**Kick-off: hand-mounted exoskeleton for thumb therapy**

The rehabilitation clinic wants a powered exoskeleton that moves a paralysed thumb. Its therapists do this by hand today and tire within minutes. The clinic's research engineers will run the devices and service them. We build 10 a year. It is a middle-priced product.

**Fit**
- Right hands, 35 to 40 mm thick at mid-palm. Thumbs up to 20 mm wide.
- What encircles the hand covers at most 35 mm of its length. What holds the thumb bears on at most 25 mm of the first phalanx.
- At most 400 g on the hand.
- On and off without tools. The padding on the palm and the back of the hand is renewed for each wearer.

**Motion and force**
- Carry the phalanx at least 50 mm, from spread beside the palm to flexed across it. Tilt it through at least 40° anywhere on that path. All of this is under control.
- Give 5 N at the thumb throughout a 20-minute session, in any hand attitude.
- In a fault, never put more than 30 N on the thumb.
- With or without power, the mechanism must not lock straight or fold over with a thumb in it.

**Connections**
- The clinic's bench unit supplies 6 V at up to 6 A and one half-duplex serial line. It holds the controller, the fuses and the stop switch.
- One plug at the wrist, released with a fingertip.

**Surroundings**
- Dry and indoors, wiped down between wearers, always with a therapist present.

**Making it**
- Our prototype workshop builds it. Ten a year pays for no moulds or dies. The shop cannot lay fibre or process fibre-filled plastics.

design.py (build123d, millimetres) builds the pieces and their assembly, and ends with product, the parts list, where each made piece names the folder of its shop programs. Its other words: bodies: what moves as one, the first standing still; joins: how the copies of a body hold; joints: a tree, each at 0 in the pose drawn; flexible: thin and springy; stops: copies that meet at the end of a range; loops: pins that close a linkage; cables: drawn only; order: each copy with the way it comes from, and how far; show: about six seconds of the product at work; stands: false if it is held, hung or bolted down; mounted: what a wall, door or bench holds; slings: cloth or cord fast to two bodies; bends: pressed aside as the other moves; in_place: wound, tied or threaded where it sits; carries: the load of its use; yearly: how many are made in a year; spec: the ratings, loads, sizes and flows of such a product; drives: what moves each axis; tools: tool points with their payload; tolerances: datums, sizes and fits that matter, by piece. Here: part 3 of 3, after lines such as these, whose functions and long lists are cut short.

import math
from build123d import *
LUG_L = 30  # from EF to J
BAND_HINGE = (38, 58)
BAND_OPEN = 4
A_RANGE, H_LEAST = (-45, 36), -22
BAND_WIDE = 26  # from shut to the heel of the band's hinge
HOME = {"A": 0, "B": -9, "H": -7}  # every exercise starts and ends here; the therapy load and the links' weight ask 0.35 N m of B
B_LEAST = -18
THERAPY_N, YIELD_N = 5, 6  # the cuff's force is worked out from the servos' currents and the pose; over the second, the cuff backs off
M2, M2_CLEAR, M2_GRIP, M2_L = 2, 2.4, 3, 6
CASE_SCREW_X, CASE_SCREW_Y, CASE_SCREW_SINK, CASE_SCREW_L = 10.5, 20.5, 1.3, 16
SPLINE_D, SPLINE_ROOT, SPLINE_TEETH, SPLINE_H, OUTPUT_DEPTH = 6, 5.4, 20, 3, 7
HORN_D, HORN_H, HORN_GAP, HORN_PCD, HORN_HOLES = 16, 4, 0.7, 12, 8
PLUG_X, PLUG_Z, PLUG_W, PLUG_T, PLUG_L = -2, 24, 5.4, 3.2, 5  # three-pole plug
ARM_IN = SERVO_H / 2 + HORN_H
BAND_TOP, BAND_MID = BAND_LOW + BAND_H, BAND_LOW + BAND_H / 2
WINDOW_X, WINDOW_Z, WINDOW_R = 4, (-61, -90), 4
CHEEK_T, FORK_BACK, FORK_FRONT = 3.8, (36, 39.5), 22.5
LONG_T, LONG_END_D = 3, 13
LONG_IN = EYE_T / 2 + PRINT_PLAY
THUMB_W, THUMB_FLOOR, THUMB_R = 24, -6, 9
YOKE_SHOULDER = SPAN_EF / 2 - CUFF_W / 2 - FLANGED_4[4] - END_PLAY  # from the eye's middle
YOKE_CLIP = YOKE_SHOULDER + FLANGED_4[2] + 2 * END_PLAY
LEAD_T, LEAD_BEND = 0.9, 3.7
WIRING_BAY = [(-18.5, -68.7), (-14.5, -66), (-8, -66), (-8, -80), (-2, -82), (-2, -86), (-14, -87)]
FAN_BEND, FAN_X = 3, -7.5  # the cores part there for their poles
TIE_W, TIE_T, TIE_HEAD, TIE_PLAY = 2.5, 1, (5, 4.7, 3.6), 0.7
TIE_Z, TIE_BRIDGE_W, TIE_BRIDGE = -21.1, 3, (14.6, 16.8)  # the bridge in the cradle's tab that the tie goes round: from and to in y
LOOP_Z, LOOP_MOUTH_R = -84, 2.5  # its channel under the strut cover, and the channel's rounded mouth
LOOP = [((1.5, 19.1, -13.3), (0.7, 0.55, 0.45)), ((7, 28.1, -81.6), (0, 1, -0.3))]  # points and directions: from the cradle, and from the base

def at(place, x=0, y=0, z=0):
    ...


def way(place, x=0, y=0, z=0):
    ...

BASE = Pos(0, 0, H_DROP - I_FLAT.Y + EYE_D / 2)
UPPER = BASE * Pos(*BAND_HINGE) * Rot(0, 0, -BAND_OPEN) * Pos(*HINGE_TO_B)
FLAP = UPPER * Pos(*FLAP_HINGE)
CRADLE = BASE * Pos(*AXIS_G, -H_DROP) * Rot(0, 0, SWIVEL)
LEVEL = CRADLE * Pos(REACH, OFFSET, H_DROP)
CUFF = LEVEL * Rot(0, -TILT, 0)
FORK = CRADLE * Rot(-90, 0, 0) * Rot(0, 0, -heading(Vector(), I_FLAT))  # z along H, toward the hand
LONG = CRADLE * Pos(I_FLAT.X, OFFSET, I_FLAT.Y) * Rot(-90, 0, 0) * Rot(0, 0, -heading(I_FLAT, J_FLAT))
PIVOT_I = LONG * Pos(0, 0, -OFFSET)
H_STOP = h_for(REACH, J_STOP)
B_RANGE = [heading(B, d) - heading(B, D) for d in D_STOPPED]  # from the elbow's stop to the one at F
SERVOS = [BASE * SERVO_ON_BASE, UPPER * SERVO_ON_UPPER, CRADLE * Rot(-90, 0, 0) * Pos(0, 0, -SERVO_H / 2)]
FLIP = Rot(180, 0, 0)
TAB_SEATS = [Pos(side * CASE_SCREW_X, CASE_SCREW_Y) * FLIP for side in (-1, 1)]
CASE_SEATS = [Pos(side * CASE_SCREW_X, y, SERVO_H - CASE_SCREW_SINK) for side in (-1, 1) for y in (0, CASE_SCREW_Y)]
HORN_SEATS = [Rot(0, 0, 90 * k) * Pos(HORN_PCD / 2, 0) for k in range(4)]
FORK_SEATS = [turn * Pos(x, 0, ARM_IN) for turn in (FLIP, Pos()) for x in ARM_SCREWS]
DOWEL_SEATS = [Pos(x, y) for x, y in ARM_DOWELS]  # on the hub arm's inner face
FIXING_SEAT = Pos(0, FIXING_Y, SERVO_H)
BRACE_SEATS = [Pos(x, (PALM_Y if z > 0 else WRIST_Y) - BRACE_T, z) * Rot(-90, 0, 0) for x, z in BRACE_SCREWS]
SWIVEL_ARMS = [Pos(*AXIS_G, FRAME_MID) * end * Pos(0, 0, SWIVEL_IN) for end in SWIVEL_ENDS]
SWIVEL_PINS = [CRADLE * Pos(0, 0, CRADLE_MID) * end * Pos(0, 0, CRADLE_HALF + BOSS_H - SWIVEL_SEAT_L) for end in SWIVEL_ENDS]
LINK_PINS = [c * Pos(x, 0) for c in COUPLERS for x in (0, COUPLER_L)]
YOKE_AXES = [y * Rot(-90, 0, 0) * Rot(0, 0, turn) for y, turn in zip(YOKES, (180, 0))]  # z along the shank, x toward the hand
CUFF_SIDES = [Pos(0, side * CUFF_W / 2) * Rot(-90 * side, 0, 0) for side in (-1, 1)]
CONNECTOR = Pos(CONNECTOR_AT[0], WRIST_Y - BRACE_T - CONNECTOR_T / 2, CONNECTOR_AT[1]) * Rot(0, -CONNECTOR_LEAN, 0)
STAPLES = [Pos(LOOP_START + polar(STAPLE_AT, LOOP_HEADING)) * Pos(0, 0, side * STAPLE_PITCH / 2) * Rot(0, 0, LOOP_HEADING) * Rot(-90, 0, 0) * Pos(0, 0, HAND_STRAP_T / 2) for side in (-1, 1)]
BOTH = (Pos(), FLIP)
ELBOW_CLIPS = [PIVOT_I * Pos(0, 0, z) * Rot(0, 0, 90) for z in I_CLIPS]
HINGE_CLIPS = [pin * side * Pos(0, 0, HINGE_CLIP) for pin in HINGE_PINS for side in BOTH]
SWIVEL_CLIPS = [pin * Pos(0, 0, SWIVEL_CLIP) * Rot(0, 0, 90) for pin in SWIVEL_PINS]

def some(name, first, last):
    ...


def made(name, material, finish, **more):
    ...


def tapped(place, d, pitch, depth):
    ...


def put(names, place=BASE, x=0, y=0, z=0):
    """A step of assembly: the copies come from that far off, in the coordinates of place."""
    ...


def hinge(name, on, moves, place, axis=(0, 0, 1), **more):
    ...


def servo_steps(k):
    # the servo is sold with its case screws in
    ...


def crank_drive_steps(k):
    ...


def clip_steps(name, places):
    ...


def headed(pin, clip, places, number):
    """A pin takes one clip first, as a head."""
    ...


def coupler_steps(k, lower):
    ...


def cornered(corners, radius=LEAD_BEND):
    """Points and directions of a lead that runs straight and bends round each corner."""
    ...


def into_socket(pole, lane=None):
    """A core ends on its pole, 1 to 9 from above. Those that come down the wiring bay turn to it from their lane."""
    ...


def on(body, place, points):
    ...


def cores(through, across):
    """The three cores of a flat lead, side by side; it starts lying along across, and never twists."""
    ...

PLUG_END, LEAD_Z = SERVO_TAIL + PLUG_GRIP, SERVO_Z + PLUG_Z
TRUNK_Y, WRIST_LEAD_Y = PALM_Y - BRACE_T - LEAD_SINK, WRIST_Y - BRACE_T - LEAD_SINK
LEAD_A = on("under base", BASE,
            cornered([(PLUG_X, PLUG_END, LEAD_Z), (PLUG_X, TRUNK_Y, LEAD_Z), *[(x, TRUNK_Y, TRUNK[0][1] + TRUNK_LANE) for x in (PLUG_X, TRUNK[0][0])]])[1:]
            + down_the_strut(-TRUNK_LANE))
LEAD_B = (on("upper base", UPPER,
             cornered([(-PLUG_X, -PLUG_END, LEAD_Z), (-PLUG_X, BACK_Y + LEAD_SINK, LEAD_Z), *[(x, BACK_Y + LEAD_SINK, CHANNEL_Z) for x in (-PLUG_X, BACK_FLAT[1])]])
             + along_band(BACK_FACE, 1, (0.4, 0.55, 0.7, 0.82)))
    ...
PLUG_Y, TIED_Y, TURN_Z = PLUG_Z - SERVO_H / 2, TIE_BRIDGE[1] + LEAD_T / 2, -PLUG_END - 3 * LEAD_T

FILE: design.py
LEAD_H = [  # in runs, each with the way that its cores lie: up to the tie, the loop, and on from the channel's mouth
    (on("cradle", CRADLE, cornered([(PLUG_X, y, z) for y, z in ((PLUG_Y, -PLUG_END), (PLUG_Y, TURN_Z), (TIED_Y, TURN_Z), (TIED_Y, TIE_Z))], 3 * LEAD_T)[1:]
        + [(Vector(PLUG_X, TIED_Y, TIE_Z + TIE_W / 2), Vector(0, 0, 1))]), way(CRADLE, x=1)),
    (on("cradle", CRADLE, [map(Vector, LOOP[0])]), (1, 0, -1)),
    (on("under base", BASE, [map(Vector, LOOP[1])]), (0.3, 0, -1)),
    (on("under base", BASE, [(Vector(x, y, LOOP_Z), Vector(-1, 0)) for x, y in (
        (WINDOW_X - LOOP_MOUTH_R, WRIST_LEAD_Y), (WIRING_BAY[4][0], WRIST_LEAD_Y), (FAN_X, CONNECTOR.position.Y))]), (0, 0, -1))]
TRUNK_CORES = sorted((wire for lead, servo in zip((LEAD_A, LEAD_B), SERVOS) for wire in cores(lead, Vector(way(servo, x=1)))), key=lambda wire: wire[-1][1])
WIRES = ([wire + on("under base", BASE, into_socket(k + 1, k - 2.5)) for k, wire in enumerate(TRUNK_CORES)]
         + [sum(runs, []) + on("under base", BASE, into_socket(k + 7)) for k, runs in enumerate(zip(*[cores(run, Vector(across)) for run, across in LEAD_H]))])

NYLON = "PA12"
ALUMINIUM, TAPE, BLACK_PAINT = "aluminium 6061-T6", "#1d2028 fabric", "#2b2b2d paint"
GREEN, BLACK = "#33503e paint", "#2b2b2d plastic"
SERVO = "serial servo KRS-3304, 6 V 2 A, 1.1 N m, 270 deg, metal spur gears, potentiometer"
HORN_THREADS = [tapped(s, M2, 0.4, HORN_H - HORN_GAP) for s in HORN_SEATS]
SERVO_PEAK, SERVO_SPEED = 1.1, 545
SERVO_LASTING = 0.4  # no lasting torque is published; about a third of the peak

product = {
    "name": "Thumb rehabilitation exoskeleton, hand-worn (2-RRU)-URR parallel linkage",
    "yearly": 10,
    "pieces": {
        **made("Under base", NYLON, BLACK), **made("Upper base", NYLON, BLACK), **made("Base flap", NYLON, BLACK),
        **made("Servo holder", NYLON, BLACK), **made("Cradle", NYLON, BLACK), **made("Cradle cover", NYLON, BLACK),
        **made("Swivel arm", NYLON, BLACK), **made("Offset spacer", NYLON, BLACK), **made("Link spacer", NYLON, BLACK), **made("Thumb cuff", NYLON, BLACK),
        **made("Forked link", ALUMINIUM, BLACK_PAINT, threads=[tapped(s, M2, 0.4, CHEEK_T) for s in FORK_SEATS]),
        **made("Long link", ALUMINIUM, BLACK_PAINT), **made("Strut cover", "aluminium 5052-H32", BLACK_PAINT),
        **made("Crank", ALUMINIUM, GREEN), **made("Coupler plate", ALUMINIUM, GREEN), **made("Stop plate", ALUMINIUM, GREEN),
        **made("Hub arm", ALUMINIUM, GREEN), **made("Yoke", ALUMINIUM, GREEN),
        **made("Link pin", "stainless steel 303", GREEN), **made("Hinge pin", "stainless steel 303", "stainless steel"),
        **made("Elbow pin", "stainless steel 303", "stainless steel"), **made("Lug pin", "stainless steel 303", "stainless steel"),
        **made("Swivel pin", "free-cutting steel 11SMnPb30", "blackened steel"), **made("Link stay", "free-cutting steel 11SMnPb30", "blackened steel"),
        **made("Hand strap", "fabric", TAPE), **made("Hand hook tape", "fabric", TAPE), **made("End tab", "fabric", "#2b2b2d fabric"),
        **made("Thumb strap", "fabric", TAPE), **made("Thumb hook tape", "fabric", TAPE),
        **made("Palm liner", "foam", "black rubber"), **made("Back liner", "foam", "black rubber"), **made("Flap liner", "foam", "black rubber"),  # self-adhesive, and renewed for each wearer
        "Servo case": {"bought": SERVO, "material": "PA6-GF30", "finish": "#26262a plastic", "grams": 30.2,
                       "threads": [tapped(s, M2, 0.4, 5.5) for s in (*TAB_SEATS, FIXING_SEAT)] + [tapped(s, 1.6, 0.35, CASE_SCREW_L + 1) for s in CASE_SEATS]},
        "Servo output": {"bought": SERVO, "material": "steel", "finish": "steel", "grams": 2, "threads": [tapped(Pos(0, 0, -SPLINE_H) * FLIP, 3, 0.5, 6)]},
        "Servo horn": {"bought": "splined servo horn 16, aluminium, eight M2 holes", "material": "aluminium 6061-T6", "finish": "black paint", "grams": 1.4, "threads": HORN_THREADS},
        "Idler hub": {"bought": "free servo horn 16, aluminium, eight M2 holes", "material": "aluminium 6061-T6", "finish": "black paint", "grams": 1.3, "threads": HORN_THREADS},
        "Servo plug": {"bought": "servo lead plug, three poles, keyed, 2 A", "material": "PA6", "finish": "black plastic", "grams": 0.2},
        "Base connector": {"bought": "sealed wire-to-wire socket with flange, nine poles at 2 mm, keyed and latching, 3 A a pole", "material": "PA6", "finish": "black plastic", "grams": 1},
        "Eye bush": {"bought": "plain bush 6 x 8 x 4, plastic", "material": "acetal (POM)", "finish": "dark grey plastic", "grams": 0.13},
        "Lug bush": {"bought": "plain bush 6 x 8 x 3, plastic", "material": "acetal (POM)", "finish": "dark grey plastic", "grams": 0.1},
        "Elbow bush": {"bought": "sintered bronze bush 6 x 10 x 16", "material": "sintered bronze SINT-A50, oil-soaked", "finish": "bronze, brass-coloured", "grams": 5.31},
        "Swivel bush": {"bought": "flanged plain bush 6 x 8 x 4, flange 12, plastic", "material": "filled pa6 with solid lubricant", "finish": "dark grey plastic", "grams": 0.22},
        "Cuff bush": {"bought": "flanged plain bush 4 x 5.5 x 6, flange 9.5, plastic", "material": "filled pa6 with solid lubricant", "finish": "dark grey plastic", "grams": 0.15},
        "Staple": {"bought": "staple, crown 7, fine wire", "material": "steel", "finish": "zinc steel", "grams": 0.03},
        "Swivel clip": {"bought": "DIN6799 5", "finish": "blackened steel"},
        "Link clip": {"bought": "DIN6799 5", "finish": GREEN},  # bought black and painted over once fitted
        "Elbow clip": {"bought": "DIN6799 5", "finish": "stainless steel"},
        "Yoke clip": {"bought": "DIN6799 3.2"},
        "Hinge clip": {"bought": "DIN6799 2.3", "finish": "stainless steel"},
        "Cap screw": {"bought": "ISO4762 M2x6", "finish": "stainless steel"},
        "Link screw": {"bought": "ISO4762 M2x6", "finish": "blackened steel"},  # set with thread lock, as is the horn screw
        "Servo screw": {"bought": "ISO7045 M2x6", "finish": "blackened steel"},
        "Horn screw": {"bought": "ISO7045 M3x5", "finish": "nickel"},
        "Case screw": {"bought": "ISO7045 M1.6x16", "finish": "nickel"},
        "Cover screw": {"bought": "ISO10642 M2x5", "finish": "blackened steel"},
        "Dowel": {"bought": "ISO2338 2x4"},
        "Stop pin": {"bought": "hardened dowel pin 2 m6 x 6, steel, ISO 8734", "material": "hardened steel, 60 HRC", "finish": GREEN, "grams": 0.15},  # painted with its plate
        "Lead tie": {"bought": "cable tie 2.5 x 100, nylon, 80 N", "material": "pa66", "finish": "black plastic", "grams": 0.3, "flexible": True},
        "Insert": {"bought": "INSERT M2x3"},
    },

    "bodies": {
        "under base": ["Under base-1"],
        "upper base": ["Upper base-1", "Back liner-1", "Servo holder-2", "Servo case-2", "Servo plug-2", *some("Case screw", 5, 8), *some("Servo screw", 3, 4),
                       *some("Cap screw", 5, 8), *some("Insert", 5, 8), *some("Hinge pin", 1, 2), *some("Hinge clip", 1, 4)],
        "flap": ["Base flap-1", "Flap liner-1"],
        **{name: [f"Crank-{k}", f"Servo output-{k}", f"Servo horn-{k}", f"Horn screw-{k}", f"Eye bush-{2 * k - 1}", *some("Link screw", 4 * k - 3, 4 * k)]
           for k, name in ((1, "crank AC"), (2, "crank BD"))},
        "coupler CE": [*some("Coupler plate", 1, 2), *some("Link pin", 1, 2), *some("Link clip", 1, 4)],
        "coupler DF": ["Coupler plate-3", "Stop plate-1", *some("Stop pin", 1, 2), *some("Link pin", 3, 4), *some("Link clip", 5, 8)],
        **{name: [f"Yoke-{k}", f"Eye bush-{2 * k}", f"Yoke clip-{k}"] for k, name in ((1, "yoke E"), (2, "yoke F"))},
        "cuff": ["Thumb cuff-1", "Thumb strap-1", "Thumb hook tape-1", "Lug pin-1", *some("Cuff bush", 1, 2)],
        "cradle": ["Cradle-1", "Cradle cover-1", "Servo case-3", "Servo plug-3", "Servo screw-5", *some("Case screw", 9, 12), *some("Swivel pin", 1, 2), *some("Swivel clip", 1, 2),
                   *some("Cap screw", 13, 16), *some("Insert", 13, 16), "Lead tie-1"],
        "link HI": ["Forked link-1", "Servo output-3", "Servo horn-3", "Horn screw-3", "Idler hub-1", "Elbow bush-1", *some("Hub arm", 1, 2),
                    "Offset spacer-1", *some("Link screw", 9, 20), *some("Dowel", 1, 2)],
        "link IJ": [*some("Long link", 1, 2), *some("Lug bush", 1, 2), "Elbow pin-1", "Link stay-1", "Link spacer-1", *some("Elbow clip", 1, 3)],
    },
    "joins": [
        *[[f"Eye bush-{k}", eye, "press"] for k, eye in enumerate(("Crank-1", "Yoke-1", "Crank-2", "Yoke-2"), 1)],
        *[[f"Link pin-{k}", f"Coupler plate-{plate}", "press"] for k, plate in enumerate((1, 1, 3, 3), 1)],
        ["Elbow bush-1", "Forked link-1", "press"], ["Elbow bush-1", "Offset spacer-1", "press"], ["Lug pin-1", "Thumb cuff-1", "press"],
        *[join for k in (1, 2) for join in ([f"Cuff bush-{k}", "Thumb cuff-1", "press"], [f"Swivel bush-{k}", f"Swivel arm-{k}", "press"],
                                            [f"Swivel pin-{k}", "Cradle-1", "press"], [f"Dowel-{k}", "Forked link-1", "press"],
                                            [f"Stop pin-{k}", "Stop plate-1", "press"])],
        *[[piece, f"Long link-{k}", "press"] for k in (1, 2) for piece in ("Elbow pin-1", "Link stay-1", f"Lug bush-{k}")],
        # the inserts are melted in with a hot tip
        *[[f"Insert-{k}", piece, "press"] for k, piece in enumerate(4 * ["Under base-1"] + 4 * ["Upper base-1"] + 4 * ["Under base-1"] + 4 * ["Cradle-1"]
                                                                    + len(BRACE_SEATS) * ["Under base-1"], 1)],
        *[[f"Servo plug-{k}", f"Servo case-{k}", "press"] for k in (1, 2, 3)],  # pushed home, and pulled out again by hand
        ["Lead tie-1", "Cradle-1", "tie"], ["Palm liner-1", "Under base-1", "glue"], ["Back liner-1", "Upper base-1", "glue"], ["Flap liner-1", "Base flap-1", "glue"],
        ["Hand hook tape-1", "Hand strap-1", "sew"], ["End tab-1", "Hand strap-1", "sew"], ["Thumb hook tape-1", "Thumb strap-1", "sew"],
        ["Hand strap-1", "Under base-1", "sew"],  # looped round the bar and stapled to itself
        ["Thumb strap-1", "Thumb cuff-1", "sew"],  # looped round the bar and sewn to itself
    ],
    "tolerances": {  # the dowels' holes are placed by hardened bushes in the jigs
        "Hub arm": {"features": [{"at": at(s, z=1), "size": "H7", "position": 0.04} for s in DOWEL_SEATS]},
        "Forked link": {"features": [{"at": at(FLIP * s, z=ARM_IN - 1), "size": "H7", "position": 0.04} for s in DOWEL_SEATS]},
        "together": [["Coupler plate", "Stop plate"]]},  # the two sides of a coupler are reamed clamped together, and stay a pair
    "joints": [
        # Band and flap lie on the hand, and the strap holds them there. The band opens as far as its heel, and shuts on the hand.
        hinge("band", "under base", "upper base", BASE * Pos(*BAND_HINGE, BAND_MID), range=[BAND_OPEN - BAND_WIDE, BAND_OPEN], holds_by="load", after={"A": 0, "B": 0, "H": 0}),
        hinge("flap", "upper base", "flap", FLAP * Pos(0, 0, BAND_MID), range=[-60, 60], holds_by="load"),
        # The controller keeps inside these by B_MOST, ELBOW_MOST, H_MOST and H_FLOOR.
        hinge("A", "under base", "crank AC", BASE, range=list(A_RANGE), after={"band": 0, "H": HOME["H"], "B": B_LEAST}),
        hinge("C", "crank AC", "coupler CE", LINK_PINS[0]),
        hinge("E1", "coupler CE", "yoke E", LINK_PINS[1]),
        hinge("E2", "yoke E", "cuff", YOKE_AXES[0] * Pos(0, 0, YOKE_SHOULDER)),
        hinge("B", "upper base", "crank BD", UPPER, range=B_RANGE, after={"band": 0, "H": HOME["H"], "A": A_RANGE[1]}),
        hinge("D", "crank BD", "coupler DF", LINK_PINS[2]),
        hinge("F1", "coupler DF", "yoke F", LINK_PINS[3]),
        hinge("G", "under base", "cradle", CRADLE),
        hinge("H", "cradle", "link HI", FORK, range=[H_LEAST, H_STOP], after={"band": 0, "A": 0, "B": 0}),
        hinge("I", "link HI", "link IJ", PIVOT_I),
    ],
    "stops": [{"joint": "band", "at": BAND_OPEN - BAND_WIDE, "between": ["Upper base-1", "Under base-1"]},
              {"joint": "B", "at": B_RANGE[0], "between": ["Stop pin-1", "Crank-2"]},
              {"joint": "B", "at": B_RANGE[1], "between": ["Stop pin-2", "Yoke-2"]},
              {"joint": "H", "at": H_STOP, "between": ["Link stay-1", "Thumb cuff-1"]}],
    "loops": [
        *[{"between": ["yoke F", "cuff"], "at": at(YOKE_AXES[1], z=z), "axis": way(CUFF, y=1)} for z in (YOKE_SHOULDER + 1, YOKE_CLIP - 1)],
        *[{"between": ["link IJ", "cuff"], "at": at(CUFF, y=y, z=-LUG_L), "axis": way(CUFF, y=1)} for y in (-LONG_IN - LONG_T / 2, LONG_IN + LONG_T / 2)],
    ],
    "bends": [[strap, piece] for strap in ("Thumb strap-1", "Thumb hook tape-1") for piece in ("Under base-1", "Upper base-1", "Hinge pin-1", "Servo holder-2", "Coupler plate-3")],  # the strap's loose tail
    "slings": [["Hand strap-1", "under base", "flap"]],
    "drives": [{"joint": joint, "by": [f"Servo case-{k}", f"Servo output-{k}"], "rated": SERVO_LASTING, "peak": SERVO_PEAK, "speed": SERVO_SPEED, "brake": False}
               for k, joint in enumerate("ABH", 1)],
    "tools": [{"on": "Thumb cuff-1", "at": at(CUFF, z=THUMB_FLOOR), "payload_kg": 0.5}],
    # Electrics. Supply, controller and signal conversion board stand on the bench; their cable latches into the base connector and lies in the hook on the strut.
    # Rail 6 V: bench supply, 6 A, through the latching stop switch, which cuts all three drives, and a 1 A slow fuse for each lead:
    # it passes the 2 A of a start, and opens under a lasting stall.
    # Rail 5 V: the controller's own, 0.1 A; it shares the ground and stays on the bench.
    # Servo A: poles 1 to 3, lead A. Servo B: poles 4 to 6, lead B. Servo H: poles 7 to 9, lead H.
    # Each lead is 3 x AWG 24 with thin insulation, and carries 6 V at 2 A, ground, and the half-duplex serial line.
    # Its crimped contacts unlatch from the base connector. Lead H is tied to the cradle, and has a free loop of 25 for the swivel; the loop's ends are 14 to 17 apart.
    # Each servo holds its own motor bridge and reads its own potentiometer, current and temperature. It goes slack at 50 C or at its current limit,
    # which the controller sets at each step: 1 A (0.55 N m) at most in therapy, and up to 1.3 A for the seconds in which B draws the cuff
    # off the stop at F. It turns at 60 deg/s in therapy. There is no brake, fan or other sensor.
    "cables": [{"d": LEAD_T, "finish": "black plastic", "through": wire} for wire in WIRES],
    "order": [  # each eye bush and lug bush is reamed 6 H7 as soon as it is pressed into its link
        {"put": ["Under base-1"]},
        put(some("Insert", 1, 4), y=-10), put(some("Insert", 9, 10), z=100), put(some("Insert", 11, 12), z=-10), put(some("Insert", 17, 23), y=10),
        *crank_drive_steps(1), put("@drive 1", y=-30), put(some("Cap screw", 1, 4), y=-40),
        servo_steps(3),
        {"group": "forked link", "steps": [  # a block between the cheeks backs them while the dowels are pressed in
            {"put": ["Forked link-1"]}, put(some("Dowel", 1, 2), FORK, z=-10), put("Elbow bush-1", FORK, z=20), put("Offset spacer-1", FORK, z=20)]},
        {"group": "wrist drive", "steps": [
            {"put": ["Cradle-1"]}, put(some("Insert", 13, 16), CRADLE, x=-10),
            *[{"put": [f"Swivel pin-{k}"], "path": [way(pin, z=-14), way(CRADLE, x=-30)]} for k, pin in enumerate(SWIVEL_PINS, 1)],
            put("@servo 3", CRADLE, x=-40), put("Cradle cover-1", CRADLE, x=-15), put(some("Cap screw", 13, 16), CRADLE, x=-15),
            put("Servo screw-5", FORK, z=15), put("Servo plug-3", SERVOS[2], y=15), {"put": ["Lead tie-1"], "in_place": "tied"},
            put("Servo horn-3", FORK, z=-15), put("Horn screw-3", FORK, z=-15), put("Idler hub-1", FORK, z=15),
            put("Hub arm-1", FORK, z=-15), put(some("Link screw", 9, 12), FORK, z=-15),
            {"put": ["@forked link"], "path": [way(FORK, z=3), way(FORK, x=30)]}, put(some("Link screw", 17, 18), FORK, z=-15),
            put("Hub arm-2", FORK, z=15), put(some("Link screw", 13, 16) + some("Link screw", 19, 20), FORK, z=15)]},
        *[{"group": f"swivel arm {k}", "steps": [{"put": [f"Swivel arm-{k}"]}, put(f"Swivel bush-{k}", arm, z=-10)]} for k, arm in enumerate(SWIVEL_ARMS, 1)],
        put("@swivel arm 2", z=-15), put(some("Cap screw", 11, 12), z=-15),
        {"put": ["@wrist drive"], "path": [(0, 0, 10), (0, -60, 0)]},
        put("@swivel arm 1", z=15), put(some("Cap screw", 9, 10), z=100), *clip_steps("Swivel clip", SWIVEL_CLIPS),
        # all three leads are laid in before the cover and the liners go on
        put("Base connector-1", y=10), put("Strut cover-1", y=15), put(some("Cover screw", 1, 7), y=40), put("Palm liner-1", x=-15, y=25),
        *crank_drive_steps(2), *[headed(f"Hinge pin-{k}", "Hinge clip", HINGE_CLIPS, 2 * k - 1) for k in (1, 2)],
        {"group": "upper base", "steps": [
            {"put": ["Upper base-1"]}, put(some("Insert", 5, 8), UPPER, y=10),
            put("@drive 2", UPPER, y=30), put(some("Cap screw", 5, 8), UPPER, y=40), put("Back liner-1", UPPER, x=-5, y=-20),
            put("Base flap-1", UPPER, y=-20), put("@Hinge pin-2", z=40), clip_steps("Hinge clip", HINGE_CLIPS)[3],
            put("Flap liner-1", FLAP, y=-20)]},
        put("@upper base", y=30), put("@Hinge pin-1", z=40), clip_steps("Hinge clip", HINGE_CLIPS)[1],
        *[{"group": f"yoke {k}", "steps": [{"put": [f"Yoke-{k}"]}, put(f"Eye bush-{2 * k}", z=-10)]} for k in (1, 2)],
        *[{"group": f"side {k}", "steps": [{"put": [f"Long link-{k}"]}, put(f"Lug bush-{k}", LONG * side, z=-10)]} for k, side in enumerate(BOTH, 1)],
        headed("Elbow pin-1", "Elbow clip", ELBOW_CLIPS, 2),
        {"group": "cuff", "steps": [
            {"put": ["Thumb cuff-1"]}, put("Lug pin-1", LONG, z=20),
            *[step for k, side in enumerate(CUFF_SIDES, 1) for step in (put(f"Cuff bush-{k}", CUFF * side, z=15), put(f"@yoke {k}", CUFF * side, z=20))],
            put(some("Yoke clip", 1, 2), CUFF, x=-20),
            put("@side 2", LONG, z=-15), put("Link stay-1", LONG, z=15), put("@side 1", LONG, z=15),
            put("Link spacer-1", LONG, x=-20), put("@Elbow pin-1", LONG, z=-40), clip_steps("Elbow clip", ELBOW_CLIPS)[2]]},
        {"put": ["@cuff"], "path": [way(CRADLE, y=20), way(CRADLE, x=60)]}, clip_steps("Elbow clip", ELBOW_CLIPS)[0],
        {"group": "stop plate", "steps": [{"put": ["Stop plate-1"]}, put(some("Stop pin", 1, 2), z=-10)]},
        *coupler_steps(1, "Coupler plate-2"), *coupler_steps(2, "@stop plate"),
        # the hook tapes and the tab are sewn on flat, and are threaded with their straps
        *[{"put": [strap], "in_place": "threaded"} for strap in ("Hand strap-1", "Hand hook tape-1", "End tab-1", "Thumb strap-1", "Thumb hook tape-1")],
        put(some("Staple", 1, 2), STAPLES[0], z=10),
    ],
    "show": [
        {"move": {**HOME, "band": 0}, "seconds": 0.6},
        {"move": {"A": 32, "B": -4, "H": -6, "band": 0}, "seconds": 1.2},
        {"move": {"A": 34, "B": 11, "H": -14, "band": 0}, "seconds": 1},
        {"move": {"A": 12, "B": -17, "H": -4, "band": 0}, "seconds": 1.3},
        {"move": {"A": -30, "B": B_LEAST, "H": -5, "band": 0}, "seconds": 1.2},
        {"move": {**HOME, "band": 0}, "seconds": 1}],
    "stands": False,
    "mounted": ["Under base-1"],  # strapped to the wearer's hand
    "carries": [{"on": ["Thumb cuff-1"], "newtons": THERAPY_N, "way": push} for push in (way(CUFF, z=-1), way(LEVEL, x=-1))],
    # The loads last a moment. Outward: the most that A and B give together at their cut-outs, with the links' weight, in any pose and on any hand.
    "spec": {"grams": 317, "volts": 6, "watts": 36, "use": "held",
             "loads": [{"on": "Thumb cuff-1", "newtons": newtons, "way": way(LEVEL, x=sense), "at": at(CUFF, z=THUMB_FLOOR)} for newtons, sense in ((27, 1), (17, -1))]},
}
